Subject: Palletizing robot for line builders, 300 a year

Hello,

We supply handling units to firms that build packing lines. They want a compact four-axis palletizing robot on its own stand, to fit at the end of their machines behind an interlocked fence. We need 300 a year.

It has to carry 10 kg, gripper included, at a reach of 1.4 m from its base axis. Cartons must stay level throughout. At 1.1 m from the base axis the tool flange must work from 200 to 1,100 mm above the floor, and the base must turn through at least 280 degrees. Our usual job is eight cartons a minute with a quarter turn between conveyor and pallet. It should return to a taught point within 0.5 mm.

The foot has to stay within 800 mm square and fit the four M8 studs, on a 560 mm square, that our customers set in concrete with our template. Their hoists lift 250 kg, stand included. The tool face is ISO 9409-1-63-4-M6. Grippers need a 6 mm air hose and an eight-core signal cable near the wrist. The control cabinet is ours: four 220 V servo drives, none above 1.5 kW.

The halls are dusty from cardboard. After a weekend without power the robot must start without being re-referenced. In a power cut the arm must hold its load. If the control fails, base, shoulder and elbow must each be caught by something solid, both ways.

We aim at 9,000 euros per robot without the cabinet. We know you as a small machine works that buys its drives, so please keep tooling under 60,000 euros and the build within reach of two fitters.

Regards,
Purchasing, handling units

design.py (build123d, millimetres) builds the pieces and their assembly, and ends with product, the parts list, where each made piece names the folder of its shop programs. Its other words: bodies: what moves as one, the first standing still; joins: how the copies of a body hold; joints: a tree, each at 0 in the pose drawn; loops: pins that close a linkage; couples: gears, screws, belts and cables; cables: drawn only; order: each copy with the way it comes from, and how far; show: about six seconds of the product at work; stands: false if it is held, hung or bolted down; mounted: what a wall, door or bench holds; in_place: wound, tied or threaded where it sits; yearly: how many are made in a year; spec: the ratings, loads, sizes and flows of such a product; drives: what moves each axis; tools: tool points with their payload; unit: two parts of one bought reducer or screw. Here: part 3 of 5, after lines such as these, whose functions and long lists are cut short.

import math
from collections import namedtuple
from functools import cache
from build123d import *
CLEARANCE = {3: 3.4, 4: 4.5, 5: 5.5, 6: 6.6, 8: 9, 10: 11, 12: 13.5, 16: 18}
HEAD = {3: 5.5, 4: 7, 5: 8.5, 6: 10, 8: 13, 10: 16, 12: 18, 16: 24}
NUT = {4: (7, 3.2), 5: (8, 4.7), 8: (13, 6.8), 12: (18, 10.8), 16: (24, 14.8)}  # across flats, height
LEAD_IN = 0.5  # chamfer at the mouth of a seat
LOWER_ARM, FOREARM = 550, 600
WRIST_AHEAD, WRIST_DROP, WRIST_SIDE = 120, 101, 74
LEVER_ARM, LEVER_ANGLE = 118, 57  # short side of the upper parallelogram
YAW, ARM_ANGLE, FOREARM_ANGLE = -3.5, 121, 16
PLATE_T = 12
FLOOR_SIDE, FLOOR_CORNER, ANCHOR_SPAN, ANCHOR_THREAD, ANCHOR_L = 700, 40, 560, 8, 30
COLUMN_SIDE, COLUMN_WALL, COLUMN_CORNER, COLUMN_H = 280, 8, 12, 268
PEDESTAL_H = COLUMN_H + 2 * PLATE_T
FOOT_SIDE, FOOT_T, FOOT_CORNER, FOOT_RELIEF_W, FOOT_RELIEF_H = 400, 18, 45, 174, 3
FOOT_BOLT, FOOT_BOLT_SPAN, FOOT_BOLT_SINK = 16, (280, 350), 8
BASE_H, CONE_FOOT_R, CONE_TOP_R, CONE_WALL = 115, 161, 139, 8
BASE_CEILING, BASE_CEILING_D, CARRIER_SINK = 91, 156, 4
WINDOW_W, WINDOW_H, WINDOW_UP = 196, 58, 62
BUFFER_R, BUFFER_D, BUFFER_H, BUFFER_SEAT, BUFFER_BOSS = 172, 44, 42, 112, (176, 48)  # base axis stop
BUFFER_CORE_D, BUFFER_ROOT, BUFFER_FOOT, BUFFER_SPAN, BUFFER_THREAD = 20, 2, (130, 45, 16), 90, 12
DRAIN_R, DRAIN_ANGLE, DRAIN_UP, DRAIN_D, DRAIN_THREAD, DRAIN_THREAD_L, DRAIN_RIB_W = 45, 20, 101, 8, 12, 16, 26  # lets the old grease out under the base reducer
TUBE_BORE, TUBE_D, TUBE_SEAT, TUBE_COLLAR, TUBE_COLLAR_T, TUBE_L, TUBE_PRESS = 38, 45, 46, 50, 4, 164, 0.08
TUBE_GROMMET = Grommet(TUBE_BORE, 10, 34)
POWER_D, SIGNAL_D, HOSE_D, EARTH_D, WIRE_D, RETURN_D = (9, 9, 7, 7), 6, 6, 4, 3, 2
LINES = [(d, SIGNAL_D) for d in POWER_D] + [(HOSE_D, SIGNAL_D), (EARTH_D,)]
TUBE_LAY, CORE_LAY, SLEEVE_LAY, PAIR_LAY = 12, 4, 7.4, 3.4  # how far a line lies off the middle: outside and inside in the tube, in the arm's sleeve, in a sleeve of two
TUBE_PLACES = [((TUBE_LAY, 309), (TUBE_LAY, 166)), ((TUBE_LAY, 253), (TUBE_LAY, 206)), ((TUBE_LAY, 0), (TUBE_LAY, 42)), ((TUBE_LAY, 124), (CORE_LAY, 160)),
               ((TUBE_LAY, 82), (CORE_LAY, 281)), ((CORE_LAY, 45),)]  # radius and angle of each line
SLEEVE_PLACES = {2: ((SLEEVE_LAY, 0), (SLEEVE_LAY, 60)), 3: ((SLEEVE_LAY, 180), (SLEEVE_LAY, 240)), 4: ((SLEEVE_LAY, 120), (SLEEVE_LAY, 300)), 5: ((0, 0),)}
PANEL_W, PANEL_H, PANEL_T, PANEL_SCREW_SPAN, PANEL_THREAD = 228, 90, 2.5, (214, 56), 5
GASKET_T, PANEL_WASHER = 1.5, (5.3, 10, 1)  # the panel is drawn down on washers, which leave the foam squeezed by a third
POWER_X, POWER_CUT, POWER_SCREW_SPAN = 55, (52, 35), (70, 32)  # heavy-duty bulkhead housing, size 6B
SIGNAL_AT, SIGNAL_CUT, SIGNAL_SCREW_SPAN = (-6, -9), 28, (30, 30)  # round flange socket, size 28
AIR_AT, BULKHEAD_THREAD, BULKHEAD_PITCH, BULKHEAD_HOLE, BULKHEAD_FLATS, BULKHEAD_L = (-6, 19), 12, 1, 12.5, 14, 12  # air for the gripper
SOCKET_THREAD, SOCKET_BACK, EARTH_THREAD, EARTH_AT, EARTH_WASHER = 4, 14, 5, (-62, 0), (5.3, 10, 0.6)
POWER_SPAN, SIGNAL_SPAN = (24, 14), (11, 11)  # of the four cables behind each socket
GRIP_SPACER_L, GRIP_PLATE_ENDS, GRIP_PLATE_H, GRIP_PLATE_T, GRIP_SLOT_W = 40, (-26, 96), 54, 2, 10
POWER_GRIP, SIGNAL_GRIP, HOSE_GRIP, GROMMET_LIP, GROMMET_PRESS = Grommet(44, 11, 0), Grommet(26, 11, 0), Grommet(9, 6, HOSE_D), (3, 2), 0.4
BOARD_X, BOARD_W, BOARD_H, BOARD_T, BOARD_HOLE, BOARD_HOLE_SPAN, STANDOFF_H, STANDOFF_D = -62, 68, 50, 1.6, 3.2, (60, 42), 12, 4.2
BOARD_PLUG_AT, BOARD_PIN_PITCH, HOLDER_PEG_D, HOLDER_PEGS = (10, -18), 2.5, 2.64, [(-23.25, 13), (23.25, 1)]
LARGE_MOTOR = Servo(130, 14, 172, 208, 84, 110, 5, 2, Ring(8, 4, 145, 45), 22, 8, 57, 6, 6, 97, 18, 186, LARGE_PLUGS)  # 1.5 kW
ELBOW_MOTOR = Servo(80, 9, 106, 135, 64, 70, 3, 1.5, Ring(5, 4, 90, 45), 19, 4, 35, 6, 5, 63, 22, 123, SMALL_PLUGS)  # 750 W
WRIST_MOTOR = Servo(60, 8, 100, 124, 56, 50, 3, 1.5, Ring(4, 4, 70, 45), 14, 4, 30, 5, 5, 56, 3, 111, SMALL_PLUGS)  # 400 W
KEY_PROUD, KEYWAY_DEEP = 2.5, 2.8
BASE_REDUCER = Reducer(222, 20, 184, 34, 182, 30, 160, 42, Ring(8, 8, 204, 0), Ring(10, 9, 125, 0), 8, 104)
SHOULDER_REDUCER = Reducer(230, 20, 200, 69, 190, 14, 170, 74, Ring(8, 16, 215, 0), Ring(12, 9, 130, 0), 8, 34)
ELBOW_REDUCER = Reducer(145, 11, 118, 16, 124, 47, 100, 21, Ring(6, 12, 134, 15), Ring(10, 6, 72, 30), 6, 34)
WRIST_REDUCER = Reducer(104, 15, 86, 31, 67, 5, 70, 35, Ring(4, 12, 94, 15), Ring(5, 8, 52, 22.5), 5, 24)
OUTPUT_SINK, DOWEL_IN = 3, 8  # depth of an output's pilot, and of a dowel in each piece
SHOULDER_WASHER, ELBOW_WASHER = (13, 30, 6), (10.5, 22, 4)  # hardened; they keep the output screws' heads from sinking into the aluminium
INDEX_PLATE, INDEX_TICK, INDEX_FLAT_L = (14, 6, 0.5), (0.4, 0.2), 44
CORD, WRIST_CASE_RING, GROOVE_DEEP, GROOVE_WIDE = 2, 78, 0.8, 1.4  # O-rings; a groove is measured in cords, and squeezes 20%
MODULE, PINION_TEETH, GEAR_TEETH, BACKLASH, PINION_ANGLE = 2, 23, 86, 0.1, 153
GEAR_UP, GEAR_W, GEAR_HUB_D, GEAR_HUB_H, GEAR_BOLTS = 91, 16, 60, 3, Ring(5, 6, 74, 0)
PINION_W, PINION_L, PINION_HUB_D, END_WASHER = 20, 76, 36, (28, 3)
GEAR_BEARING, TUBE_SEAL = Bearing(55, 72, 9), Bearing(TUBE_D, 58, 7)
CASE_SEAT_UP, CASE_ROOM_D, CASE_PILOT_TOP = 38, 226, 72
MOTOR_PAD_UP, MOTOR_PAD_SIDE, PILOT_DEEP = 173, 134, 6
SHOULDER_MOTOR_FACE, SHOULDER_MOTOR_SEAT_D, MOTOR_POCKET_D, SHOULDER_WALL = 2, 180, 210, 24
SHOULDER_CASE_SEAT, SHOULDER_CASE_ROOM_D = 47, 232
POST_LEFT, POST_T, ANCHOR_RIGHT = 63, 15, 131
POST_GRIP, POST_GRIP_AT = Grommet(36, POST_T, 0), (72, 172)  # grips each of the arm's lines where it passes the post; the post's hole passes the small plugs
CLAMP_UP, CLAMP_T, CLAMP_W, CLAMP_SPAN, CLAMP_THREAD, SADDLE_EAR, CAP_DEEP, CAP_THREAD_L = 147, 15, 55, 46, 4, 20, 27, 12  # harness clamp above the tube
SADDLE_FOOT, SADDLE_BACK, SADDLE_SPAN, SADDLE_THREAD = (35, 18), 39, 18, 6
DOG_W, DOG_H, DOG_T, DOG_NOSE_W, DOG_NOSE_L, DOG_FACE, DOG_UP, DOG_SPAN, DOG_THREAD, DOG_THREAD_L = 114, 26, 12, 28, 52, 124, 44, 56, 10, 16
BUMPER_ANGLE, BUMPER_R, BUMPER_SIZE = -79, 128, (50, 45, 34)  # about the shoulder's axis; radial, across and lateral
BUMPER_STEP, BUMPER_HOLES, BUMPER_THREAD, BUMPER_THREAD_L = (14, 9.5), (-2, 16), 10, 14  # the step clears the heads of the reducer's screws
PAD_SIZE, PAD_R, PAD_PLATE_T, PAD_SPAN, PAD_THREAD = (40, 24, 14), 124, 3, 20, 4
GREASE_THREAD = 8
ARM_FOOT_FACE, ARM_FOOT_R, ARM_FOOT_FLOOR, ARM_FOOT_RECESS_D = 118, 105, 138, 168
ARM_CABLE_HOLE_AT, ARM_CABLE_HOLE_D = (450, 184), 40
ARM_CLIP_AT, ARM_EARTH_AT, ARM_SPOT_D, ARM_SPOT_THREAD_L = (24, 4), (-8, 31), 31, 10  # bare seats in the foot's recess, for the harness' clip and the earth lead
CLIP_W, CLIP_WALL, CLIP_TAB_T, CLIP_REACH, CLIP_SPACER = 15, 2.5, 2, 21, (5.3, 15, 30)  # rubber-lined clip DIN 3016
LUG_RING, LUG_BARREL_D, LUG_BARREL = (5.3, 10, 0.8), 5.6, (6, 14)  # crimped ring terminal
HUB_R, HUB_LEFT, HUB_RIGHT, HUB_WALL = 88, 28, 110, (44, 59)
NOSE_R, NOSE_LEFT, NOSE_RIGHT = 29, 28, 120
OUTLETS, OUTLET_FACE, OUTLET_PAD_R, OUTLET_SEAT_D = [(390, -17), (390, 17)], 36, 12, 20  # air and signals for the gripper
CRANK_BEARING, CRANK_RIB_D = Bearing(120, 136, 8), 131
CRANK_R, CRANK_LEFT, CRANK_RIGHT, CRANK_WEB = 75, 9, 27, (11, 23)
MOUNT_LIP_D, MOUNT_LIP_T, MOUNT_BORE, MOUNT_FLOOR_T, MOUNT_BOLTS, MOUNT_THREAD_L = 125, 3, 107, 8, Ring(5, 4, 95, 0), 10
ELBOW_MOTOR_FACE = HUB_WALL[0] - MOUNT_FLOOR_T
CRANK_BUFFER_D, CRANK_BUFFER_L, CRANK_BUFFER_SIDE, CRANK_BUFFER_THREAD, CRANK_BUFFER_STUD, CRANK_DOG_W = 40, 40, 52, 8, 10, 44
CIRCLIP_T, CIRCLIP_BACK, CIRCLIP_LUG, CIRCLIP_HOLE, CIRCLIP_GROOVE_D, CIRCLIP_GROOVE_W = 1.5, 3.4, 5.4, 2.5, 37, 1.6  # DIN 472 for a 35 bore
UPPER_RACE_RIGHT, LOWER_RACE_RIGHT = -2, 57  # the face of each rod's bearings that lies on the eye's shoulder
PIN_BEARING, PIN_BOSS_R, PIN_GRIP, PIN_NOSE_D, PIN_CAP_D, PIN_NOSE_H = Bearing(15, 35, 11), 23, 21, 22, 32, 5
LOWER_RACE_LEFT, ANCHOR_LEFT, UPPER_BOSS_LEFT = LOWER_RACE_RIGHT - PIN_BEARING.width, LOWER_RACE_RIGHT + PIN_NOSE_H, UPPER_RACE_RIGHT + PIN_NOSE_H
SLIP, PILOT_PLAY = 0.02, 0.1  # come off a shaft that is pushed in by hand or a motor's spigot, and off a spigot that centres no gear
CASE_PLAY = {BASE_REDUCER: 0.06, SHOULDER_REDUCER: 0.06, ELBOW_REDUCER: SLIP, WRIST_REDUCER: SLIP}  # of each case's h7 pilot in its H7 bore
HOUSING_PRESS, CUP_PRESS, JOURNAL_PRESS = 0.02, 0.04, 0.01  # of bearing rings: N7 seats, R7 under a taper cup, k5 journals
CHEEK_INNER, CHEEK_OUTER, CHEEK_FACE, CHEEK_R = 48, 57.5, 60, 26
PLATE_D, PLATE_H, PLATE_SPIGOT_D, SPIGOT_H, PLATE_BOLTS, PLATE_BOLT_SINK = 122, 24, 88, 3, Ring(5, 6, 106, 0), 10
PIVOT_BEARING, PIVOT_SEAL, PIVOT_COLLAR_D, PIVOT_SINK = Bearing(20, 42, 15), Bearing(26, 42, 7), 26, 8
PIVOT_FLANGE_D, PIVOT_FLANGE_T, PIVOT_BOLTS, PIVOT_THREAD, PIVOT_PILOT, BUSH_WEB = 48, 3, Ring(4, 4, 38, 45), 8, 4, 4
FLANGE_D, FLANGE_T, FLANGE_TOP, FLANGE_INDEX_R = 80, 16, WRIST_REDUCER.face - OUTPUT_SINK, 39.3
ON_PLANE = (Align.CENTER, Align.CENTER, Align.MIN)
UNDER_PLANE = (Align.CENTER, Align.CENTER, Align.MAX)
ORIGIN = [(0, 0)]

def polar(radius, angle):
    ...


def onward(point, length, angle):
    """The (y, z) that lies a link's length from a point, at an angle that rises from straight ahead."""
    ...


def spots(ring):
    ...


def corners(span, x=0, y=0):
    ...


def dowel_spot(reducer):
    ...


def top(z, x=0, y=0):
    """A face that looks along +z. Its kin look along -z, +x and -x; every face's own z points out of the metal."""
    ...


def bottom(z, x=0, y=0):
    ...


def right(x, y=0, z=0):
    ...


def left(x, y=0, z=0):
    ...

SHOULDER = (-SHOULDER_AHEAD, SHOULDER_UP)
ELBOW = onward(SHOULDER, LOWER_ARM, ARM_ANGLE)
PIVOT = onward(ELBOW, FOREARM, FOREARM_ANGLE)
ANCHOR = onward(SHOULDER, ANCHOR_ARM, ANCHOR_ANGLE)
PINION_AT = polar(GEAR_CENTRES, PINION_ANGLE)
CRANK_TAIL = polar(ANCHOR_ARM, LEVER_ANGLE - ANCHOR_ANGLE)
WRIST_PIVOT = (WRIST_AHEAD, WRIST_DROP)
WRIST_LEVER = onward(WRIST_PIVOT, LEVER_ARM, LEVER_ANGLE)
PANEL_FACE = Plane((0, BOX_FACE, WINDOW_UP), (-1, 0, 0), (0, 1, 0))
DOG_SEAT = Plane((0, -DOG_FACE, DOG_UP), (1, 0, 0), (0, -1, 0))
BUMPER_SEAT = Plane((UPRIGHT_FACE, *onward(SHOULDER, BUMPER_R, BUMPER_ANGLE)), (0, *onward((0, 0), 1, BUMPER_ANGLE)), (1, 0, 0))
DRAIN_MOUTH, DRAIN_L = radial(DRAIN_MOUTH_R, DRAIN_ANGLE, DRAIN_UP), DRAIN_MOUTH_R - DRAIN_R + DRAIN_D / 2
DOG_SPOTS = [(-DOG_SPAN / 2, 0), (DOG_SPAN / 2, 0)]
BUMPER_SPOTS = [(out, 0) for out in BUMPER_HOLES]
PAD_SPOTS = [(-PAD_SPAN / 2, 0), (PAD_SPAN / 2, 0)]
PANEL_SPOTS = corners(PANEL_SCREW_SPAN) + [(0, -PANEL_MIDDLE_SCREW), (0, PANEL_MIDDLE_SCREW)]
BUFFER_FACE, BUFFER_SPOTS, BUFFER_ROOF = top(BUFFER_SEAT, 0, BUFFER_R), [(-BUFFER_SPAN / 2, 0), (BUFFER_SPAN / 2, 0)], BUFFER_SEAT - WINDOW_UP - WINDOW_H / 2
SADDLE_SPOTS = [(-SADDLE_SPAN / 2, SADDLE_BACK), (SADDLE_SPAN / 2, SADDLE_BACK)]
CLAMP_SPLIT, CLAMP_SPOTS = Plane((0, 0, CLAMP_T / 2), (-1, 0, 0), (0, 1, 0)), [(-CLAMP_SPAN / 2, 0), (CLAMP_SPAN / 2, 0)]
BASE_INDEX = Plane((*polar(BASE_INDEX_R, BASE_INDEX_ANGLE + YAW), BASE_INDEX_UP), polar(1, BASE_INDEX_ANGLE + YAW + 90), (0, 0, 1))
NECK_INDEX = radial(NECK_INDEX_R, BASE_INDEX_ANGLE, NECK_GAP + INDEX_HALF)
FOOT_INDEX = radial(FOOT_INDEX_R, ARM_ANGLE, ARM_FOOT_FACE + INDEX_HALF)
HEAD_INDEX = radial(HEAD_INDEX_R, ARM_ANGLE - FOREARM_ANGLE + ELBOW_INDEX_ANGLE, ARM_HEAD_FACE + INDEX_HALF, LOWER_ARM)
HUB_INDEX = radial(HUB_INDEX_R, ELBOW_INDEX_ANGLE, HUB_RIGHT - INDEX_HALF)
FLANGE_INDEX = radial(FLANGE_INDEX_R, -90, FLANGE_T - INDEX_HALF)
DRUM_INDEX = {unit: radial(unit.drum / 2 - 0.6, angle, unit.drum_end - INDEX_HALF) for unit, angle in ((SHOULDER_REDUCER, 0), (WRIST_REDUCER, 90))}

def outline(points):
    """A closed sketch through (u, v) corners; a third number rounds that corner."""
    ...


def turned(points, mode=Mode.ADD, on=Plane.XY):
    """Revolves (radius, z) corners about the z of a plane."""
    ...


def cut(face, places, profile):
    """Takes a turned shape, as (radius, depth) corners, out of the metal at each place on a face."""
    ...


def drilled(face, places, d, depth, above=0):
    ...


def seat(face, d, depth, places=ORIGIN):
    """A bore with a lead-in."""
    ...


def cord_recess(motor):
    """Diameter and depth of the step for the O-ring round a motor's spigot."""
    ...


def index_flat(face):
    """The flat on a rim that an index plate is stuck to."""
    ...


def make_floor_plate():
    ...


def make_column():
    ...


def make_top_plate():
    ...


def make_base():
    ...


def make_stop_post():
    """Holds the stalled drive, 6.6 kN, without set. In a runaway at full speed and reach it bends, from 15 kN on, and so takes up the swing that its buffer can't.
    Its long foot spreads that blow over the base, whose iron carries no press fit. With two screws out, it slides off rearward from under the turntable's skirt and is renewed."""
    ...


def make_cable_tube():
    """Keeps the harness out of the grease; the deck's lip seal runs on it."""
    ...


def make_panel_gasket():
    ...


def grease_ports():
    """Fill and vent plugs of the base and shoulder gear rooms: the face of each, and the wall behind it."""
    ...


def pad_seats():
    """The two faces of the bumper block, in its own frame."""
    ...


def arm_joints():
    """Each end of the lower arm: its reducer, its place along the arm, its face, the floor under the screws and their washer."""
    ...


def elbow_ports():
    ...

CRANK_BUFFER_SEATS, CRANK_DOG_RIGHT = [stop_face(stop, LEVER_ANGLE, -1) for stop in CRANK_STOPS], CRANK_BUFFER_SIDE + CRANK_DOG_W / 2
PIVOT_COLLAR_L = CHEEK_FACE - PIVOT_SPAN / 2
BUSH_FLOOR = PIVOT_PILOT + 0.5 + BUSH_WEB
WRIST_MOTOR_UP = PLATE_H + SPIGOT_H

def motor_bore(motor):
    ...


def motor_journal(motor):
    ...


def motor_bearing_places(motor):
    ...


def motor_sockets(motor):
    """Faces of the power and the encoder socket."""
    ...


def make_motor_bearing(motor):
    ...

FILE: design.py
def make_motor_rotor(motor):
    """Magnets, brake hub, encoder stub and the keyed shaft with its tapped end."""
    journal, magnets, end = motor_journal(motor), round(0.6 * motor_bore(motor)), -round(0.68 * motor.body)
    shaft, hub, stub = (motor.shaft - SLIP) / 2, journal + 3, -motor.body - round(0.5 * (motor.length - motor.body))
    with BuildPart() as rotor:
        turned([(0, motor.reach), (shaft - LEAD_IN, motor.reach), (shaft, motor.reach - LEAD_IN), (shaft, motor.shoulder), (journal, motor.shoulder),
                (journal, -motor.flange - 0.05), (hub, -motor.flange - 0.05), (hub, -2 * motor.flange - 2), (magnets, -2 * motor.flange - 2), (magnets, end + motor.flange),
                (hub, end + motor.flange), (hub, motor.flange - motor.body + 0.05), (journal, motor.flange - motor.body + 0.05), (journal, 1 - motor.body), (4, 1 - motor.body), (4, stub), (0, stub)])
        with Locations((0, 0, motor.shoulder + 3)):
            Box(motor.shaft / 2 + KEY_PROUD, motor.key - SLIP, motor.reach - motor.shoulder - 6, align=(Align.MIN, Align.CENTER, Align.MIN))
        drilled(top(motor.reach), ORIGIN, motor.end_thread, 18)
    return rotor.part


def make_motor_plug(plug):
    """Keyed right-angle plug with a coupling nut; the cable leaves toward +x."""
    barrel, bend = plug.d / 2 - 1.5, plug.length - plug.d / 2 + 1.5
    with BuildPart() as body:
        turned([(0, 0), (plug.d / 2, 0), (plug.d / 2, 16), (barrel, 17), (barrel, plug.length, barrel - 2), (0, plug.length)])
        turned([(0, 0), (barrel - 1, 0), (barrel - 1, plug.d * 0.6), (barrel, plug.d * 0.6), (barrel, plug.d, 2), (0, plug.d)], on=right(0, 0, bend))
        drilled(bottom(0), ORIGIN, plug.thread, 10)
    return body.part


def plug_outlet(plug):
    return plug.d, 0, plug.length - plug.d / 2 + 1.5


# ---------------------------------------------------------------- bought reducers

CORD_AT, CORD_GROOVE = 6, (GROOVE_DEEP * CORD, GROOVE_WIDE * CORD)


def face_groove(face, ring_bore):
    (deep, wide), middle = CORD_GROOVE, (ring_bore + CORD) / 2
    cut(face, ORIGIN, [(middle - wide / 2, 0), (middle + wide / 2, 0), (middle + wide / 2, deep), (middle - wide / 2, deep)])


def reducer_waist(unit):
    """Where the case's pin ring stands between the two main bearings."""
    length = unit.pilot_l + unit.drum_end
    return round(0.3 * length) - unit.pilot_l, round(0.62 * length) - unit.pilot_l


def make_reducer_case(unit):
    flange, drum, pilot, bore = unit.flange / 2, unit.drum / 2, (unit.pilot - CASE_PLAY[unit]) / 2, unit.carrier / 2 + 0.05
    (low, high), root, wide = reducer_waist(unit), cord_bore(unit) / 2, CORD_GROOVE[1]
    groove = [(pilot, -CORD_AT - wide / 2), (root, -CORD_AT - wide / 2), (root, wide / 2 - CORD_AT), (pilot, wide / 2 - CORD_AT)] * (unit is not WRIST_REDUCER)
    rib = 3 if unit is WRIST_REDUCER else 6
    spline = [(bore, 8), (30.1, 8), (30.1, -unit.pilot_l)] if unit is WRIST_REDUCER else [(bore, -unit.pilot_l)]
    low, high = (21, 25) if unit is WRIST_REDUCER else (low, high)
    with BuildPart() as case:
        turned([(pilot - LEAD_IN, -unit.pilot_l), (pilot, LEAD_IN - unit.pilot_l), *groove, (pilot, 0), (flange, 0), (flange, unit.flange_t), (drum, unit.flange_t),
                (drum, unit.drum_end - 1), (drum - 1, unit.drum_end), (bore, unit.drum_end), (bore, high), (bore - rib, high), (bore - rib, low), (bore, low), *spline])
        drilled(top(unit.flange_t), spots(unit.case_bolts), CLEARANCE[unit.case_bolts.thread], unit.flange_t)
        if unit is WRIST_REDUCER:
            face_groove(bottom(0), WRIST_CASE_RING)
        if unit in DRUM_INDEX:
            index_flat(DRUM_INDEX[unit])
    return case.part


def output_holes(unit):
    drilled(top(unit.face), spots(unit.output_bolts), unit.output_bolts.thread, 2 * unit.output_bolts.thread)
    drilled(top(unit.face), dowel_spot(unit), unit.dowel + SLIP, DOWEL_IN + 1)
    face_groove(top(unit.face), unit.face_ring)


def make_reducer_carrier(unit, bore):
    """The output of a cycloidal reducer, with its cranks and discs. bore: its middle, as (radius, z) from the output face back."""
    outer, (low, high), back = (unit.carrier - PILOT_PLAY) / 2, reducer_waist(unit), bore[-1][1]
    with BuildPart() as carrier:
        turned([(outer, back), (outer, low - 0.05), (outer - 6, low - 0.05), (outer - 6, high + 0.05), (outer, high + 0.05), (outer, unit.face - LEAD_IN), (outer - LEAD_IN, unit.face), *bore])
        output_holes(unit)
        if unit is BASE_REDUCER:  # the grease's way through it to the base's drain
            drilled(top(unit.face), [polar(DRAIN_R, -DRAIN_ANGLE)], DRAIN_D, unit.face - back)
    return carrier.part


SLEEVE_FOOT, SLEEVE_D, SLEEVE_BORE, SLEEVE_FLANGE = 56, 60, 48, (86, 8)
SHOULDER_GEAR, ELBOW_GEAR = (36, 64, 24, 100), (30, 40, 18, 76)  # hub and its end, teeth and their end, from the motor's face


def make_base_carrier():
    step = CASE_SEAT_UP - SLEEVE_FOOT + 0.05
    return make_reducer_carrier(BASE_REDUCER, [(SLEEVE_BORE / 2, BASE_REDUCER.face), (SLEEVE_BORE / 2, step), (SLEEVE_D / 2 + 0.05, step), (SLEEVE_D / 2 + 0.05, -35)])


def make_solid_carrier(unit, gear, motor_face):
    """motor_face: where the motor's face lies along the reducer's z."""
    hub, hub_end, teeth, _ = gear
    return make_reducer_carrier(unit, [(teeth / 2 + 0.3, unit.face), (teeth / 2 + 0.3, motor_face + hub_end + 1), (hub / 2 + 1, motor_face + hub_end + 1), (hub / 2 + 1, 1 - unit.pilot_l)])


def make_input_sleeve():
    """The base reducer's hollow input gear, whose flange takes the centre gear; z = 0 is that flange's top."""
    bore, (flange, thick), foot, spigot = SLEEVE_BORE / 2, SLEEVE_FLANGE, SLEEVE_FOOT - GEAR_UP, GEAR_BEARING.bore / 2
    hub, end = GEAR_W + GEAR_HUB_H, GEAR_W + GEAR_HUB_H + GEAR_BEARING.width
    pilot, journal = spigot - SLIP / 2, spigot + JOURNAL_PRESS / 2
    with BuildPart() as sleeve:
        turned([(bore, foot), (SLEEVE_D / 2, foot), (SLEEVE_D / 2, -thick), (flange / 2, -thick), (flange / 2, 0), (pilot, 0), (pilot, hub - 1), (journal, hub),
                (journal, end - LEAD_IN), (journal - LEAD_IN, end), (bore, end)])
        drilled(top(0), spots(GEAR_BOLTS), GEAR_BOLTS.thread, thick)
    return sleeve.part


def keyed_bore(motor):
    seat(bottom(motor.shoulder), motor.shaft, motor.reach - motor.shoulder + 0.5)
    with Locations((0, 0, motor.shoulder)):
        Box(motor.shaft / 2 + KEYWAY_DEEP, motor.key, motor.reach - motor.shoulder, align=(Align.MIN, Align.CENTER, Align.MIN), mode=Mode.SUBTRACT)


def make_input_gear(motor, gear):
    hub, hub_end, teeth, end = gear
    hole = CLEARANCE[motor.end_thread] / 2
    with BuildPart() as pinion:
        turned([(hole, motor.shoulder), (hub / 2, motor.shoulder), (hub / 2, hub_end), (teeth / 2, hub_end), (teeth / 2, end - 1), (teeth / 2 - 1, end), (hole, end)])
        keyed_bore(motor)
    return pinion.part


WAVE_END = WRIST_MOTOR.reach + 4


def make_wave_generator():
    hole, motor = CLEARANCE[WRIST_MOTOR.end_thread] / 2, WRIST_MOTOR
    with BuildPart() as wave:
        turned([(hole, motor.shoulder), (13, motor.shoulder), (13, WAVE_END - 10), (28.9, WAVE_END - 10), (28.9, WAVE_END - 2), (13, WAVE_END - 2), (13, WAVE_END), (hole, WAVE_END)])
        keyed_bore(motor)
    return wave.part


def make_flexspline():
    """The flexible cup on the inner ring of the crossed-roller bearing."""
    unit = WRIST_REDUCER
    outer = (unit.carrier - PILOT_PLAY) / 2
    with BuildPart() as output:
        turned([(8, unit.face), (outer - LEAD_IN, unit.face), (outer, unit.face - LEAD_IN), (outer, 25.05), (outer - 3, 25.05), (outer - 3, 20.95), (outer, 20.95), (outer, 18),
                (30, 18), (30, -4), (29, -4), (29, 18), (8, 18)])
        output_holes(unit)
    return output.part


# ---------------------------------------------------------------- bearings, seals, fittings and fasteners

def make_ring(bore, outside, width):
    with BuildPart() as ring:
        turned([(bore / 2, 0), (outside / 2, 0), (outside / 2, width), (bore / 2, width)])
    return ring.part


def make_race(bearing, outer):
    """The outer ring is drawn with its seals, which lie back from the faces, and with its balls, which run in the inner ring's groove."""
    bore, outside, width = bearing.bore / 2, bearing.outside / 2, bearing.width
    split, land, groove = bore + 0.32 * (outside - bore), outside - 0.28 * (outside - bore), bore + 0.2 * (outside - bore)
    track = lambda play: [(split + play, 0.7 * width - play), (groove + play, 0.7 * width - play), (groove + play, 0.3 * width + play), (split + play, 0.3 * width + play)]
    ring = [(land, 0), (outside, 0), (outside, width), (land, width), (land, width - 0.3), (split + SLIP, width - 0.3), *track(SLIP), (split + SLIP, 0.3), (land, 0.3)]
    with BuildPart() as race:
        turned(ring if outer else [(bore, 0), (split, 0), *track(0)[::-1], (split, width), (bore, width)])
    return race.part


def make_taper_race(outer):
    """Cup or cone of the wrist's bearing; z = 0 is the cone's outer face, and the bearing lies under it."""
    bore, outside, width = PIVOT_BEARING.bore / 2, PIVOT_BEARING.outside / 2, PIVOT_BEARING.width
    with BuildPart() as race:
        turned([(19.05, -3), (outside, -3), (outside, -width), (16.05, -width)] if outer else [(bore, 0), (15, 0), (15, -2), (19, -3), (16.25, -14), (13.5, -14), (13.5, -width), (bore, -width)])
    return race.part


def make_lip_seal(size):
    bore, outside, width = size.bore / 2, size.outside / 2, size.width
    with BuildPart() as seal:
        turned([(outside, 0), (outside, width), (bore + 1, width), (bore - 0.2, 2), (bore + 1.5, 1), (bore + 2.5, width - 1.5), (outside - 1.5, width - 1.5), (outside - 1.5, 0)])
    return seal.part


def cord_bore(unit):
    return round(unit.pilot - 2 * CORD_GROOVE[0], 1)


def make_o_ring(bore, cord=CORD):
    with BuildPart() as ring:
        Torus((bore + cord) / 2, cord / 2)
    return ring.part


def power_spots(x=0):
    """Where the power cables of the four motors leave their socket."""
    return [corners(POWER_SPAN, x)[k] for k in (0, 3, 1, 2)]


def tube_lines():
    """Place and diameter of each line in the clamp above the tube."""
    return [(polar(*place), d) for places, row in zip(TUBE_PLACES, LINES) for place, d in zip(places, row)]


def sleeve_lines():
    """The same in the post's grip, seen from its lip."""
    return [(polar(lay, -angle), d) for k, places in SLEEVE_PLACES.items() for (lay, angle), d in zip(places, LINES[k])]


def make_grommet(grommet, cables=(), press=GROMMET_PRESS):
    """z = 0 is the face that its lip lies on. cables: the place and diameter of each one that it grips."""
    body, (lip, thick), bore = (grommet.hole + press) / 2, GROMMET_LIP, grommet.bore / 2
    with BuildPart() as plug:
        turned([(bore, thick), (body + lip, thick), (body + lip, 0), (body, 0), (body, 1 - grommet.length), (body - 1, -grommet.length), (bore, -grommet.length)])
        for place, d in cables:
            drilled(top(thick), [place], d, grommet.length + thick)
    return plug.part


def make_sleeve_clip():
    """z = 0 is the underside of its tab, whose hole lies on the axis; the sleeve runs along x."""
    outer = LOOP_SLEEVE / 2 + CLIP_WALL
    with BuildPart() as clip:
        with BuildSketch(right(0)):
            with Locations((-CLIP_REACH, 0)):
                Rectangle(CLIP_REACH + CLIP_W / 2, CLIP_TAB_T, align=(Align.MIN, Align.MIN))
            with Locations((-CLIP_REACH, outer)):
                Circle(outer)
                Circle(LOOP_SLEEVE / 2, mode=Mode.SUBTRACT)
        extrude(amount=CLIP_W / 2, both=True)
        drilled(top(CLIP_TAB_T), ORIGIN, CLIP_SPACER[0], CLIP_TAB_T)
    return clip.part


def make_earth_lug():
    """The lead leaves toward +x."""
    (hole, outside, thick), (start, end), barrel = LUG_RING, LUG_BARREL, LUG_BARREL_D / 2
    with BuildPart() as lug:
        with BuildSketch():
            Circle(outside / 2)
            Rectangle(end, EARTH_D, align=(Align.MIN, Align.CENTER))
            Circle(hole / 2, mode=Mode.SUBTRACT)
        extrude(amount=thick)
        turned([(0, start), (barrel, start), (barrel, end), (0, end)], on=right(0, 0, barrel + thick / 2))
    return lug.part


def make_cable_tie(sleeve):
    """Closed round a sleeve along z; its tail stands out toward +x."""
    (wide, thick), inner = TIE_BAND, sleeve / 2
    with BuildPart() as tie:
        Cylinder(inner + thick, wide)
        with Locations((inner, 0)):
            Box(*TIE_HEAD, align=(Align.MIN, Align.CENTER, Align.CENTER))
            Box(TIE_TAIL, thick, wide, align=(Align.MIN, Align.CENTER, Align.CENTER))
        Cylinder(inner, 2 * wide, mode=Mode.SUBTRACT)
    return tie.part


def make_circlip():
    """As it sits in its groove, the gap toward +x."""
    outer, lug, taper = CIRCLIP_GROOVE_D / 2, CIRCLIP_LUG / 2, CIRCLIP_BACK / 4
    with BuildPart() as clip:
        with BuildSketch():
            Circle(outer)
            with Locations((taper, 0)):
                Circle(outer - CIRCLIP_BACK + taper, mode=Mode.SUBTRACT)
            with Locations((outer - lug, 0)):
                RectangleRounded(CIRCLIP_LUG, 3 * CIRCLIP_LUG, 2)
                Rectangle(2 * CIRCLIP_LUG, CIRCLIP_LUG, mode=Mode.SUBTRACT)
            Circle(outer, mode=Mode.INTERSECT)
            with Locations((outer - CIRCLIP_BACK, 0)), GridLocations(1, 2 * CIRCLIP_LUG, 1, 2):
                Circle(CIRCLIP_HOLE / 2, mode=Mode.SUBTRACT)
        extrude(amount=CIRCLIP_T)
    return clip.part


def make_base_buffer():
    """Its bore is eased at the foot, where the post has its root radius."""
    bore, outside = (BUFFER_CORE_D - GROMMET_PRESS) / 2, BUFFER_D / 2
    with BuildPart() as buffer:
        turned([(bore + BUFFER_ROOT, 0), (outside, 0), (outside, BUFFER_H), (bore, BUFFER_H), (bore, BUFFER_ROOT)])
    return buffer.part


def make_crank_buffer():
    """Cellular polyurethane on a steel plate with a stud. An overrun at full speed and load, 26 J, squeezes it 21 with 2.7 kN: the forearm goes 10 degrees further,
    and the lower rod's bearings see 2.9 kN at most, against their static rating of 3.75."""
    outside, stud = CRANK_BUFFER_D / 2, CRANK_BUFFER_THREAD / 2
    with BuildPart() as buffer:
        turned([(0, -CRANK_BUFFER_STUD), (stud - LEAD_IN, -CRANK_BUFFER_STUD), (stud, LEAD_IN - CRANK_BUFFER_STUD), (stud, 0), (outside, 0), (outside, CRANK_BUFFER_L, 3), (0, CRANK_BUFFER_L)])
    return buffer.part


def make_hex_spacer():
    with BuildPart() as spacer:
        with BuildSketch():
            RegularPolygon(NUT[SOCKET_THREAD][0] / 2, 6, major_radius=False)
        extrude(amount=GRIP_SPACER_L)
        drilled(bottom(0), ORIGIN, SOCKET_THREAD, GRIP_SPACER_L)
    return spacer.part


def make_end_cap():
    outside = PIN_CAP_D / 2
    with BuildPart() as cap:
        turned([(0, 3), (outside, 3, 1), (outside, -4), (outside - 2, -4), (outside - 2, 1), (0, 1)])
    return cap.part


def make_bumper_pad():
    """Polyurethane on a steel plate, which the screws' heads bear on."""
    with BuildPart() as pad:
        Box(*PAD_SIZE, align=ON_PLANE)
        fillet(pad.edges().group_by(Axis.Z)[-1], 2)
        drilled(top(PAD_SIZE[2]), PAD_SPOTS, CLEARANCE[PAD_THREAD], PAD_SIZE[2])
        drilled(top(PAD_SIZE[2]), PAD_SPOTS, HEAD[PAD_THREAD] + 1.5, PAD_SIZE[2] - PAD_PLATE_T)
    return pad.part


def make_index_plate():
    with BuildPart() as plate:
        Box(*INDEX_PLATE, align=ON_PLANE)
        with Locations(top(INDEX_PLATE[2])):
            Box(INDEX_TICK[0], INDEX_PLATE[1], INDEX_TICK[1], align=UNDER_PLANE, mode=Mode.SUBTRACT)
    return plate.part


def make_bulkhead():
    """Push-in union or signal socket; z = 0 is the face of its hexagon that bears."""
    with BuildPart() as fitting:
        with BuildSketch():
            RegularPolygon(BULKHEAD_FLATS / 2, 6, major_radius=False)
        extrude(amount=4)
        Cylinder(BULKHEAD_THREAD / 2, 12, align=ON_PLANE)
        Cylinder(BULKHEAD_THREAD / 2, BULKHEAD_L, align=UNDER_PLANE)
        drilled(top(12), ORIGIN, HOSE_D, 12 + BULKHEAD_L)
    return fitting.part


def make_power_socket():
    wide, high = POWER_CUT
    with BuildPart() as socket:
        with BuildSketch():
            RectangleRounded(80, 43, 4)
        extrude(amount=4)
        with BuildSketch():
            RectangleRounded(wide + 6, 43, 4)
        extrude(amount=28)
        with BuildSketch():
            RectangleRounded(wide - 2, high - 2, 2)
        extrude(amount=-SOCKET_BACK)
        with Locations(top(28)):
            Box(wide - 2, high - 2, 8, align=UNDER_PLANE, mode=Mode.SUBTRACT)
        with Locations(top(20)), GridLocations(8, 7, 5, 4):
            Cylinder(1, 6, align=ON_PLANE)
        drilled(top(4), corners(POWER_SCREW_SPAN), CLEARANCE[SOCKET_THREAD], 4)
    return socket.part


def make_signal_socket():
    with BuildPart() as socket:
        with BuildSketch():
            RectangleRounded(39, 39, 4)
        extrude(amount=4)
        turned([(0, -SOCKET_BACK), (SIGNAL_CUT / 2 - 0.5, -SOCKET_BACK), (SIGNAL_CUT / 2 - 0.5, 0), (15, 0), (15, 20), (12.5, 20), (12.5, 10), (0, 10)])
        drilled(top(4), corners(SIGNAL_SCREW_SPAN), CLEARANCE[SOCKET_THREAD], 4)
    return socket.part


def hex_socket(z, thread, depth):
    extrude(top(z) * outline([polar(0.45 * thread, 60 * k) for k in range(6)]), -depth, mode=Mode.SUBTRACT)


@cache
def make_screw(standard, thread, length):
    """z = 0 is the face under the head; for a countersunk or set screw, its top."""
    r, head = thread / 2, HEAD[thread] / 2
    shank = [(0, -length), (r - 0.5, -length), (r, 0.5 - length)]
    heads = {"ISO4762": [(r, 0), (head, 0), (head, 0.9 * thread), (head - 0.1 * thread, thread), (0, thread)],
             "ISO7380": [(r, 0), (0.875 * thread + 0.3 * (thread < 6), 0), (0.85 * thread, 0.2 * thread), (0.48 * thread, 0.55 * thread), (0, 0.55 * thread)],
             "ISO7045": [(r, 0), (head, 0), (head, 0.5 * thread), (0.5 * thread, 0.8 * thread), (0, 0.8 * thread)],
             "ISO10642": [(r, r - 1.12 * thread), (1.12 * thread, 0), (0, 0)], "ISO4026": [(r, 0), (0, 0)], "ROD": [(r, 0), (0, 0)]}[standard]
    with BuildPart() as screw:
        turned(shank + heads)
        if standard not in ("ROD", "ISO7045"):
            hex_socket(heads[-1][1], thread * (1 if standard == "ISO4762" else 0.7), 0.4 * thread)
    return screw.part


def make_nut(thread, collar=0, thin=False):
    flats, high = NUT[thread][0], thread / 2 if thin else NUT[thread][1]
    with BuildPart() as nut:
        with BuildSketch():
            RegularPolygon(flats / 2, 6, major_radius=False)
        extrude(amount=high)
        if collar:
            turned([(0, high), (flats / 2 - 0.6, high), (flats / 2 - 1.8, high + collar), (0, high + collar)])
        drilled(bottom(0), ORIGIN, thread, high + collar)
    return nut.part


def make_dowel(d, length):
    with BuildPart() as dowel:
        turned([(0, 0), (0.4 * d, 0), (d / 2, 0.1 * d), (d / 2, length - 0.1 * d), (0.4 * d, length), (0, length)])
    return dowel.part


# ---------------------------------------------------------------- where each link stands

def across(point, angle):
    """Frame on a horizontal axis of the turntable: x along the link, z lateral."""
    return TABLE * Plane((0, *point), (0, *onward((0, 0), 1, angle)), (1, 0, 0)).location


def at(frame, face, places=ORIGIN):
    return [frame * face.location * Pos(*place) for place in places]


FLIP = Rot(180, 0, 0)
FLOOR = Location()
BASE = Pos(0, 0, PEDESTAL_H)
TABLE = BASE * Pos(0, 0, BASE_H) * Rot(0, 0, YAW)
UPRIGHT, ARM, FORE, CRANK = across(SHOULDER, 0), across(SHOULDER, ARM_ANGLE), across(ELBOW, FOREARM_ANGLE), across(ELBOW, LEVER_ANGLE)
LOWER_ROD, UPPER_ROD = across(ANCHOR, ARM_ANGLE), across(onward(ELBOW, LEVER_ARM, LEVER_ANGLE), FOREARM_ANGLE)
WRIST = TABLE * Pos(WRIST_SIDE, PIVOT[0] - WRIST_AHEAD, PIVOT[1] - WRIST_DROP)
PANEL = BASE * PANEL_FACE.location * Pos(0, 0, PANEL_WASHER[2])
BUMPER = TABLE * BUMPER_SEAT.location
GEAR = TABLE * Pos(0, 0, GEAR_UP) * Rot(0, 0, PINION_ANGLE)

# Motors in the order base, shoulder, elbow, wrist
MOTOR_SIZES = [LARGE_MOTOR, LARGE_MOTOR, ELBOW_MOTOR, WRIST_MOTOR]
MOTORS = [TABLE * Pos(*PINION_AT, MOTOR_PAD_UP) * Rot(0, 0, -90) * Rot(0, 180, 0), UPRIGHT * Pos(0, 0, SHOULDER_MOTOR_FACE), FORE * Pos(0, 0, ELBOW_MOTOR_FACE), WRIST * Pos(0, 0, WRIST_MOTOR_UP) * Rot(0, 180, 0)]
ROTORS = [TABLE * Pos(*PINION_AT, MOTOR_PAD_UP) * Rot(0, 0, PINION_ANGLE) * FLIP, *MOTORS[1:]]
PLUG_TURNS = [(-90, -90), (-90, 0), (90, 45), (150, 150)]  # which way the power and the encoder cable leave
PLUGS = [[place * socket.location * Rot(0, 0, turn) for socket, turn in zip(motor_sockets(motor), turns)] for motor, place, turns in zip(MOTOR_SIZES, MOTORS, PLUG_TURNS)]

# Reducers: the frame of each case and of each output
CASES = [TABLE * Pos(0, 0, CASE_SEAT_UP) * FLIP, UPRIGHT * Pos(0, 0, SHOULDER_CASE_SEAT), FORE * Pos(0, 0, HUB_RIGHT), WRIST * FLIP]
OUTPUTS = [BASE * Pos(0, 0, BASE_H + CASE_SEAT_UP) * FLIP, ARM * Pos(0, 0, SHOULDER_CASE_SEAT), ARM * Pos(LOWER_ARM, 0, HUB_RIGHT), WRIST * FLIP]
REDUCERS = [BASE_REDUCER, SHOULDER_REDUCER, ELBOW_REDUCER, WRIST_REDUCER]
TOOL = WRIST * Pos(0, 0, -FLANGE_TOP - FLANGE_T)

# Rod pins in the order anchor, crank's tail, crank's front, wrist's lever
PINS = [TABLE * left(LOWER_RACE_RIGHT, *ANCHOR).location, CRANK * Pos(*CRANK_TAIL, LOWER_RACE_LEFT), CRANK * Pos(LEVER_ARM, 0, UPPER_RACE_RIGHT) * FLIP,
        WRIST * left(UPPER_RACE_RIGHT - WRIST_SIDE, *WRIST_LEVER).location]
PIN_MIDDLE = (0, 0, PIN_BEARING.width / 2)
CIRCLIPS = [rod * Pos(x, 0, race - PIN_BEARING.width - CIRCLIP_GROOVE_W) for rod, length, race in ((LOWER_ROD, LOWER_ARM, LOWER_RACE_RIGHT), (UPPER_ROD, FOREARM, UPPER_RACE_RIGHT)) for x in (0, length)]
CRANK_BUFFERS = [CRANK * face.location for face in CRANK_BUFFER_SEATS]
STOP_POST, CLAMP = BASE * BUFFER_FACE.location, TABLE * Pos(0, 0, CLAMP_UP)
ARM_CLIP, ARM_LUG = ARM * Pos(*ARM_CLIP_AT, ARM_FOOT_FLOOR + CLIP_SPACER[2]), ARM * Pos(*ARM_EARTH_AT, ARM_FOOT_FLOOR + EARTH_WASHER[2])
CRANK_RACES = [FORE * Pos(0, 0, z) for z in (CRANK_LEFT, CRANK_RIGHT - CRANK_BEARING.width)]
NOSE_FACES = at(FORE, bottom(NOSE_LEFT, FOREARM)) + at(FORE, top(NOSE_RIGHT, FOREARM))
PIVOT_RACES = [face * Pos(0, 0, -PIVOT_SINK) for face in NOSE_FACES]
PIVOT_SHAFT = WRIST * right(-CHEEK_FACE, *WRIST_PIVOT).location
PIVOT_BUSH = WRIST * right(CHEEK_FACE - PIVOT_COLLAR_L, *WRIST_PIVOT).location
BOARD = PANEL * Pos(BOARD_X, 0, PANEL_T - STANDOFF_H) * FLIP
GRIP_PLATE = PANEL * Pos(0, 0, -GRIP_SPACER_L - GRIP_PLATE_T)
SOCKET_SPOTS = corners(POWER_SCREW_SPAN, POWER_X) + corners(SIGNAL_SCREW_SPAN, *SIGNAL_AT)
PADS = [BUMPER * face.location for face in pad_seats()]
AIR_INLET, (AIR_OUTLET, USER_SOCKET) = PANEL * Pos(*AIR_AT, PANEL_T), at(FORE, bottom(OUTLET_FACE), OUTLETS)
EARTH = [PANEL * Pos(*EARTH_AT, PANEL_T + k * (EARTH_WASHER[2] + NUT[EARTH_THREAD][1])) for k in range(2)]  # the first nut locks the stud to the panel, the second takes the cabinet's lead

OUTPUT_WASHERS = [at(ARM, top(floor, x), spots(unit.output_bolts)) for unit, x, _, floor, _ in arm_joints()]

# Index plates: the piece that each is stuck to, its body and its place
INDEXES = [(piece, body, frame * face.location) for piece, body, frame, face in (
    ("Base", "base", BASE, BASE_INDEX), ("Turntable", "turntable", TABLE, NECK_INDEX),
    ("Shoulder reducer case", "turntable", CASES[1], DRUM_INDEX[SHOULDER_REDUCER]), ("Lower arm", "lower arm", ARM, FOOT_INDEX),
    ("Lower arm", "lower arm", ARM, HEAD_INDEX), ("Forearm", "forearm", FORE, HUB_INDEX),
    ("Wrist reducer case", "wrist", CASES[3], DRUM_INDEX[WRIST_REDUCER]), ("Tool flange", "flange", TOOL, FLANGE_INDEX))]


def case_screws(k):
    return at(CASES[k], top(REDUCERS[k].flange_t), spots(REDUCERS[k].case_bolts))


def motor_screws(k):
    return at(MOTORS[k], bottom(-MOTOR_SIZES[k].flange), spots(MOTOR_SIZES[k].bolts))


def motor_ring(k):
    return MOTORS[k] * Pos(0, 0, cord_recess(MOTOR_SIZES[k])[1] / 2)


def output_ring(k):
    return OUTPUTS[k] * Pos(0, 0, REDUCERS[k].face - CORD_GROOVE[0] / 2)


def dowel_at(k):
    return OUTPUTS[k] * Pos(*dowel_spot(REDUCERS[k])[0], REDUCERS[k].face - DOWEL_IN)


# Screws: standard, thread, length, the body that carries them, and their places. Cap screws are grade 12.9 and set with thread locker, grease plugs with sealant.
# Of an anchor stud only the end above the concrete is drawn
Screws = namedtuple("Screws", "standard thread length body places")
SCREWS = {
    "Anchor stud": Screws("ROD", ANCHOR_THREAD, ANCHOR_L, "base", at(FLOOR, top(ANCHOR_L), corners((ANCHOR_SPAN, ANCHOR_SPAN)))),
    "Foot bolt": Screws("ISO4762", FOOT_BOLT, 40, "base", at(BASE, top(FOOT_T - FOOT_BOLT_SINK), corners(FOOT_BOLT_SPAN))),
    "Base carrier screw": Screws("ISO4762", 10, 35, "base", at(BASE, bottom(BASE_CEILING), spots(BASE_REDUCER.output_bolts))),
    "Post screw": Screws("ISO4762", BUFFER_THREAD, 35, "base", at(STOP_POST, top(BUFFER_FOOT[2]), BUFFER_SPOTS)),
    "Drain plug": Screws("ISO4026", DRAIN_THREAD, 12, "base", at(BASE, DRAIN_MOUTH)),
    "Panel screw": Screws("ISO7380", PANEL_THREAD, 12, "base", at(PANEL, top(PANEL_T), PANEL_SPOTS)),
    "Socket screw": Screws("ISO4762", SOCKET_THREAD, 12, "base", at(PANEL, top(PANEL_T + 4), SOCKET_SPOTS)),
    "Grip screw": Screws("ISO4762", SOCKET_THREAD, 8, "base", at(GRIP_PLATE, bottom(0), corners(POWER_SCREW_SPAN, POWER_X))),
    "Earth screw": Screws("ISO4762", EARTH_THREAD, 20, "base", at(PANEL, bottom(0, *EARTH_AT))),
    "Board screw": Screws("ISO7045", 3, 6, "base", at(BOARD, top(BOARD_T), corners(BOARD_HOLE_SPAN))),
    "Base case screw": Screws("ISO4762", 8, 35, "turntable", case_screws(0)),
    "Base motor screw": Screws("ISO4762", 8, 25, "turntable", motor_screws(0)),
    "Saddle screw": Screws("ISO4762", SADDLE_THREAD, 25, "turntable", at(CLAMP, top(CLAMP_T), SADDLE_SPOTS)),
    "Clamp screw": Screws("ISO4762", CLAMP_THREAD, 30, "turntable", at(CLAMP, CLAMP_SPLIT.offset(SADDLE_EAR), CLAMP_SPOTS)),
    "Dog screw": Screws("ISO10642", DOG_THREAD, 25, "turntable", at(TABLE, DOG_SEAT.offset(DOG_T), DOG_SPOTS)),
    "Bumper screw": Screws("ISO4762", BUMPER_THREAD, 45, "turntable", at(BUMPER, top(BUMPER_SIZE[2]), BUMPER_SPOTS)),
    "Pad screw": Screws("ISO7380", PAD_THREAD, 10, "turntable", [place for pad in PADS for place in at(pad, top(PAD_PLATE_T), PAD_SPOTS)]),
    "Turntable grease plug": Screws("ISO4026", GREASE_THREAD, 8, "turntable", [TABLE * face.location for face, _ in grease_ports()]),
    "Shoulder case screw": Screws("ISO4762", 8, 35, "turntable", case_screws(1)),
    "Shoulder motor screw": Screws("ISO4762", 8, 25, "turntable", motor_screws(1)),
    "Gear screw": Screws("ISO10642", GEAR_BOLTS.thread, 25, "centre gear", at(GEAR, top(GEAR_W), spots(GEAR_BOLTS))),
    "Pinion screw": Screws("ISO4762", 6, 45, "base rotor", at(ROTORS[0], top(LARGE_MOTOR.shoulder + PINION_L + END_WASHER[1]))),
    "Shoulder gear screw": Screws("ISO4762", 6, 55, "shoulder rotor", at(ROTORS[1], top(SHOULDER_GEAR[3]))),
    "Shoulder output screw": Screws("ISO4762", 12, 40, "lower arm", [place * Pos(0, 0, SHOULDER_WASHER[2]) for place in OUTPUT_WASHERS[0]]),
    "Elbow output screw": Screws("ISO4762", 10, 35, "lower arm", [place * Pos(0, 0, ELBOW_WASHER[2]) for place in OUTPUT_WASHERS[1]]),
    "Clip screw": Screws("ISO4762", EARTH_THREAD, 40, "lower arm", at(ARM_CLIP, top(CLIP_TAB_T))),
    "Arm earth screw": Screws("ISO4762", EARTH_THREAD, 10, "lower arm", at(ARM_LUG, top(LUG_RING[2]))),
    "Arm grease plug": Screws("ISO4026", GREASE_THREAD, 8, "lower arm", [ARM * Pos(x, 0, floor + 2) for _, x, _, floor, _ in arm_joints()]),
    "Elbow case screw": Screws("ISO4762", 6, 25, "forearm", case_screws(2)),
    "Mount screw": Screws("ISO4762", MOUNT_BOLTS.thread, 16, "forearm", at(FORE, bottom(ELBOW_MOTOR_FACE), spots(MOUNT_BOLTS))),
    "Elbow motor screw": Screws("ISO4762", 5, 16, "forearm", motor_screws(2)),
    "Elbow grease plug": Screws("ISO4026", GREASE_THREAD, 8, "forearm", [FORE * face.location for face, _ in elbow_ports()]),
    "Elbow gear screw": Screws("ISO4762", 5, 55, "elbow rotor", at(ROTORS[2], top(ELBOW_GEAR[3]))),
    "Plate screw": Screws("ISO4762", PLATE_BOLTS.thread, 25, "wrist", at(WRIST, bottom(PLATE_BOLT_SINK), spots(PLATE_BOLTS))),
    "Wrist motor screw": Screws("ISO4762", 4, 20, "wrist", motor_screws(3)),
    "Wrist case screw": Screws("ISO4762", 4, 25, "wrist", case_screws(3)),
    "Pivot flange screw": Screws("ISO7380", PIVOT_BOLTS.thread, 12, "wrist", at(PIVOT_SHAFT, bottom(-PIVOT_FLANGE_T), spots(PIVOT_BOLTS))),
    "Pivot screw": Screws("ISO7380", PIVOT_THREAD, 20, "wrist", at(PIVOT_BUSH, top(BUSH_FLOOR))),
    "Wave screw": Screws("ISO4762", 5, 16, "wrist rotor", at(ROTORS[3], top(WAVE_END))),
    "Flange screw": Screws("ISO4762", 5, 16, "flange", at(TOOL, bottom(6), spots(WRIST_REDUCER.output_bolts))),
}


def screws(name):
    return copies(make_screw(*SCREWS[name][:3]), SCREWS[name].places)


def copies(piece, places):
    return [place * piece for place in places]


def motor_parts(make, ks, z=lambda motor: 0):
    """One part of each of those motors, which are of one size."""
    return copies(make(MOTOR_SIZES[ks[0]]), [MOTORS[k] * Pos(0, 0, z(MOTOR_SIZES[k])) for k in ks])


def motor_bearings(ks):
    return copies(make_motor_bearing(MOTOR_SIZES[ks[0]]), [MOTORS[k] * Pos(0, 0, z) for k in ks for z in motor_bearing_places(MOTOR_SIZES[k])])


def brake_z(motor):
    return motor.flange - motor.body


def encoder_z(motor):
    return -motor.body - round(0.5 * (motor.length - motor.body))


# ---------------------------------------------------------------- harness

Corner = namedtuple("Corner", "body point radius")
LOOP_SLEEVE, ELBOW_SLEEVE, DROP_SLEEVE, WRIST_SLEEVE, SHOULDER_SLEEVE = 24, 23, 18, 16, 12
BEND = 3.3  # least radius in diameters
TIE_BAND, TIE_HEAD, TIE_TAIL = (3.6, 1.2), (5, 5, 6), 28  # the ties that close the sleeves under the motors of shoulder and elbow
CLAMP_TOP = CLAMP_UP + CLAMP_T + GROMMET_LIP[1]
CLIP_RUN = (ARM_CLIP_AT[1] - CLIP_REACH, ARM_FOOT_FLOOR + CLIP_SPACER[2] + CLIP_WALL + LOOP_SLEEVE / 2)  # y and z of the sleeve through the arm's clip
FRAMES = {"base": BASE, "turntable": TABLE, "lower arm": ARM, "forearm": FORE, "wrist": WRIST}


def via(body, d, *points, frame=None):
    """Corners that a cable of that diameter turns round."""
    return [Corner(body, ((frame or FRAMES[body]) * Pos(*point)).position, BEND * d) for point in points]


def bent(corner, d):
    """A corner at a sleeve's end, where a cable of that diameter turns on its own."""
    return corner._replace(radius=BEND * d)


def laid(sleeve, off, angle):
    """The corners of a cable that keeps its place in a sleeve."""
    ways = [(b.point - a.point).normalized() for a, b in zip(sleeve, sleeve[1:])]
    side = ways[0].cross(Vector(0, 0, 1)).normalized().rotate(Axis((0, 0, 0), ways[0]), angle) * off
    path = [sleeve[0]._replace(point=sleeve[0].point + side)]
    for corner, before, after in zip(sleeve[1:], ways, ways[1:]):
        turn, axis = before.get_angle(after), before.cross(after).normalized()
        inward = side.dot(axis.cross(before))
        path.append(Corner(corner.body, corner.point + side - before * inward * math.tan(math.radians(turn / 2)), corner.radius - inward))
        side = side.rotate(Axis((0, 0, 0), axis), turn)
    return path + [sleeve[-1]._replace(point=sleeve[-1].point + side)]


def cable(d, finish, path):
    """Straight runs from corner to corner, joined by arcs."""
    ways = [(b.point - a.point).normalized() for a, b in zip(path, path[1:])]
    through = [(path[0].body, path[0].point, ways[0])]
    for (body, point, radius), before, after in zip(path[1:], ways, ways[1:]):
        turn = math.radians(before.get_angle(after))
        start, inward, steps = point - before * radius * math.tan(turn / 2), before.cross(after).cross(before).normalized(), math.ceil(turn / 0.45)
        for sin, cos in ((math.sin(turn * k / steps), math.cos(turn * k / steps)) for k in range(steps + 1)):
            through.append((body, start + (before * sin + inward * (1 - cos)) * radius, before * cos + inward * sin))
    through.append((path[-1].body, path[-1].point, ways[-1]))
    spaced = [a for a, b in zip(through, through[1:]) if (a[1] - b[1]).length > 2] + through[-1:]
    return {"d": d, "finish": finish, "through": [[body, [round(v, 2) for v in point], [round(v, 4) for v in direction]] for body, point, direction in spaced]}


# A loop inside the base takes up the base's twist and lets the panel be drawn out. The loop beside the turntable takes up the shoulder's swing,
# the wrap behind the elbow the elbow's, and the arch over the wrist's motor the wrist's. The ties through the holes of arm, forearm and wrist are not drawn
LOOP = (via("turntable", LOOP_SLEEVE, (POST_LEFT + POST_T + 2, *POST_GRIP_AT), (150, *POST_GRIP_AT), (206, -110, 38), (147, -312, 2))
        + via("lower arm", LOOP_SLEEVE, (-90, *CLIP_RUN), (70, *CLIP_RUN), (150, 0, 195)))
WRAP = (via("lower arm", ELBOW_SLEEVE, (300, 8, 200), (ARM_CABLE_HOLE_AT[0], 19, ARM_CABLE_HOLE_AT[1] + 2), (ARM_CABLE_HOLE_AT[0], -152, 178))
        + via("forearm", ELBOW_SLEEVE, (-141, -109, 92), (89, -111, 95), (178, -26, 157), (192, 6, 72)))
DROP = via("forearm", DROP_SLEEVE, (186, 4, 56), (183, 19, 0), (125, 112, -18), (76, 106, -22))
ARCH = via("forearm", WRIST_SLEEVE, (380, 0, 76), (425, 0, 78), (500, -6, 126)) + via("wrist", WRIST_SLEEVE, (36, 166, 128), (40, 165, 226), (-16, 68, 226), (-16, 68, 170))
SAG = via("turntable", SHOULDER_SLEEVE, (-106, -54, 178), (-126, -86, 148), (-133, -122, 171))


def in_base(k, n, start):
    """Line n of row k, from behind the panel round the base to the foot of the tube."""
    (x, y, _), d, (lay, angle) = start, LINES[k][n], TUBE_PLACES[k][n]
    foot = polar(lay, angle + YAW)
    side, front, low = (-33 if x > AIR_AT[0] + SIGNAL_CUT / 2 else 66) - x, -78 - 5 * k, 38 - 0.9 * foot[1]
    return via("base", d, start, (x, y, -78), frame=PANEL) + via("base", d, (side, 40, WINDOW_UP + y - 8), (side, front, low), (foot[0], front, low), (*foot, low))


def up_the_arm(k, n):
    """From the tube up through the clamp, over to the post's grip, and through the sleeves into the forearm."""
    d = LINES[k][n]
    sleeve = laid(via("turntable", d, (POST_LEFT - 22, *POST_GRIP_AT)) + LOOP[1:] + WRAP[:-1] + via("forearm", d, (195, 13, 52)), *SLEEVE_PLACES[k][n])
    crest = CLAMP_TOP + 42 + (TABLE.inverse() * Pos(sleeve[0].point)).position.Z - POST_GRIP_AT[1]
    return via("turntable", d, (*polar(*TUBE_PLACES[k][n]), crest)) + [bent(sleeve[0], d), *sleeve[1:-1], bent(sleeve[-1], d)]


def motor_cable(k, n):
    """From a socket of the panel to the power plug (n = 0) or the encoder plug (n = 1) of motor k."""
    d, plug, lay = LINES[k][n], MOTOR_SIZES[k].plugs[n], polar(*TUBE_PLACES[k][n])
    path = in_base(k, n, (*(power_spots(POWER_X), corners(SIGNAL_SPAN, *SIGNAL_AT))[n][k], PANEL_T - SOCKET_BACK))
    if k == 0:
        path += via("turntable", d, (*lay, CLAMP_TOP + (14, 50)[n]))
    elif k == 1:
        up = CLAMP_TOP + (31, 42)[n]
        path += via("turntable", d, (*lay, up), (-45, -27, up), (-95, -27, 186)) if n == 0 else via("turntable", d, (*lay, up), (-40, -26, up), (-88, -26, up)) + SAG[1:2]
    elif k == 2:
        _, *drop, end = laid(DROP, PAIR_LAY, 180 * n)
        path += up_the_arm(k, n) + drop + [bent(end, d)]
    else:
        path += up_the_arm(k, n) + via("forearm", d, (290, 14 * n - 7, 76)) + laid(ARCH, PAIR_LAY, 180 * n + 90)[1:-1]
    body, (out, _, up) = ("turntable", "turntable", "forearm", "wrist")[k], plug_outlet(plug)
    lead = ((34, 24), (32, 25), (25, 32), (20, 11))[k][n]
    return cable(d, "black rubber", path + via(body, d, (out + lead, 0, up), (out, 0, up), frame=PLUGS[k][n]))


def gripper_line(n):
    """The air hose (n = 0) or the signal cable (n = 1) from the panel to its outlet on the forearm."""
    d, start = LINES[4][n], ((*AIR_AT, PANEL_T - BULKHEAD_L), (*SIGNAL_AT, PANEL_T - SOCKET_BACK))[n]
    x, y = OUTLETS[1 - n]
    path = in_base(4, n, start) + up_the_arm(4, n) + via("forearm", d, (290, y, 70), (x, y, 70), (x, y, OUTLET_FACE + BULKHEAD_L))
    return cable(d, ("blue plastic", "black rubber")[n], path)


def earth_lead():
    """From the power socket's earth contact to the lower arm, which carries no motor. It lies in the middle of the loop, and leaves the sleeve behind the clip, where nothing flexes."""
    turn, up = ARM_CLIP_AT[0] + 2 * CLIP_W, (LUG_BARREL_D + LUG_RING[2]) / 2
    path = in_base(5, 0, (POWER_X, 0, PANEL_T - SOCKET_BACK)) + up_the_arm(5, 0)[:len(LOOP) - 1] + via("lower arm", EARTH_D, (turn, *CLIP_RUN), (turn, ARM_EARTH_AT[1], 174))
    return cable(EARTH_D, "yellow plastic", path + via("lower arm", EARTH_D, (2 * LUG_BARREL[1], 0, up), (LUG_BARREL[1], 0, up), frame=ARM_LUG))


def tie_on(sleeve, k, tail):
    """The frame of a tie at point k of a sleeve, with its tail as near that way as it can stand."""
    _, point, along = sleeve["through"][k]
    return Plane(point, Vector(along).cross(Vector(tail)).cross(Vector(along)), along).location


SLEEVES = [cable(d, "#56635e fabric", path) for d, path in ((LOOP_SLEEVE, LOOP), (ELBOW_SLEEVE, LOOP[-1:] + WRAP), (DROP_SLEEVE, DROP), (WRIST_SLEEVE, ARCH), (SHOULDER_SLEEVE, SAG))]
TIES = [tie_on(SLEEVES[4], -2, (2, 0, 1)), tie_on(SLEEVES[2], -2, (-4, 0, 3))]
BOARD_PLUG = (BOARD_X + BOARD_PLUG_AT[0], -BOARD_PLUG_AT[1])
BOARD_RETURN = (BOARD_PLUG[0] + 2 * BOARD_PIN_PITCH, BOARD_PLUG[1])
BACKUP_PLUS, BACKUP_RETURN = (SIGNAL_AT[0], SIGNAL_AT[1] + 11), (SIGNAL_AT[0] - 7, SIGNAL_AT[1] + 10)
CABLES = [
    *(motor_cable(k, n) for k in range(4) for n in range(2)),
    *(gripper_line(n) for n in range(2)),
    cable(WIRE_D, "red plastic", via("base", WIRE_D, (*BOARD_PLUG, PANEL_T - STANDOFF_H - BOARD_T), (*BOARD_PLUG, -35), (*BACKUP_PLUS, -35), (*BACKUP_PLUS, PANEL_T - SOCKET_BACK), frame=PANEL)),
    cable(RETURN_D, "black plastic", via("base", RETURN_D, (*BOARD_RETURN, PANEL_T - STANDOFF_H - BOARD_T), (*BOARD_RETURN, -30), (*BACKUP_RETURN, -30), (*BACKUP_RETURN, PANEL_T - SOCKET_BACK), frame=PANEL)),
    cable(WIRE_D, "yellow plastic", via("base", WIRE_D, (EARTH_AT[0] + HEAD[EARTH_THREAD] / 2, 0, -2.5), (-23.5, 0, -2.5), (-23.5, 8, -26), (POWER_X - 21, 8, -26), (POWER_X - 21, 8, PANEL_T - SOCKET_BACK), frame=PANEL)),
    earth_lead(),
    *SLEEVES,
]


if __name__ == "__main__":
    assembly = Compound(children=[
        FLOOR * make_floor_plate(),  # Floor plate-1
        Pos(0, 0, PLATE_T) * make_column(),  # Column-1
        Pos(0, 0, PLATE_T + COLUMN_H) * make_top_plate(),  # Top plate-1
        *copies(make_nut(ANCHOR_THREAD), at(FLOOR, top(PLATE_T), corners((ANCHOR_SPAN, ANCHOR_SPAN)))),  # Anchor nut
        BASE * make_base(),  # Base-1
        *copies(make_nut(FOOT_BOLT), at(BASE, bottom(-PLATE_T), corners(FOOT_BOLT_SPAN))),  # Foot nut
        BASE * Pos(0, 0, BASE_CEILING) * make_cable_tube(),  # Cable tube-1
        *copies(make_grommet(TUBE_GROMMET), at(BASE, bottom(BASE_CEILING - TUBE_COLLAR_T)) + at(BASE, top(BASE_CEILING + TUBE_L))),  # Tube grommet
        STOP_POST * make_stop_post(),  # Stop post-1
        STOP_POST * Pos(0, 0, BUFFER_FOOT[2]) * make_base_buffer(),  # Base buffer-1
        BASE * PANEL_FACE.location * make_panel_gasket(),  # Panel gasket-1
        *copies(make_ring(*PANEL_WASHER), at(BASE, PANEL_FACE, PANEL_SPOTS)),  # Panel washer
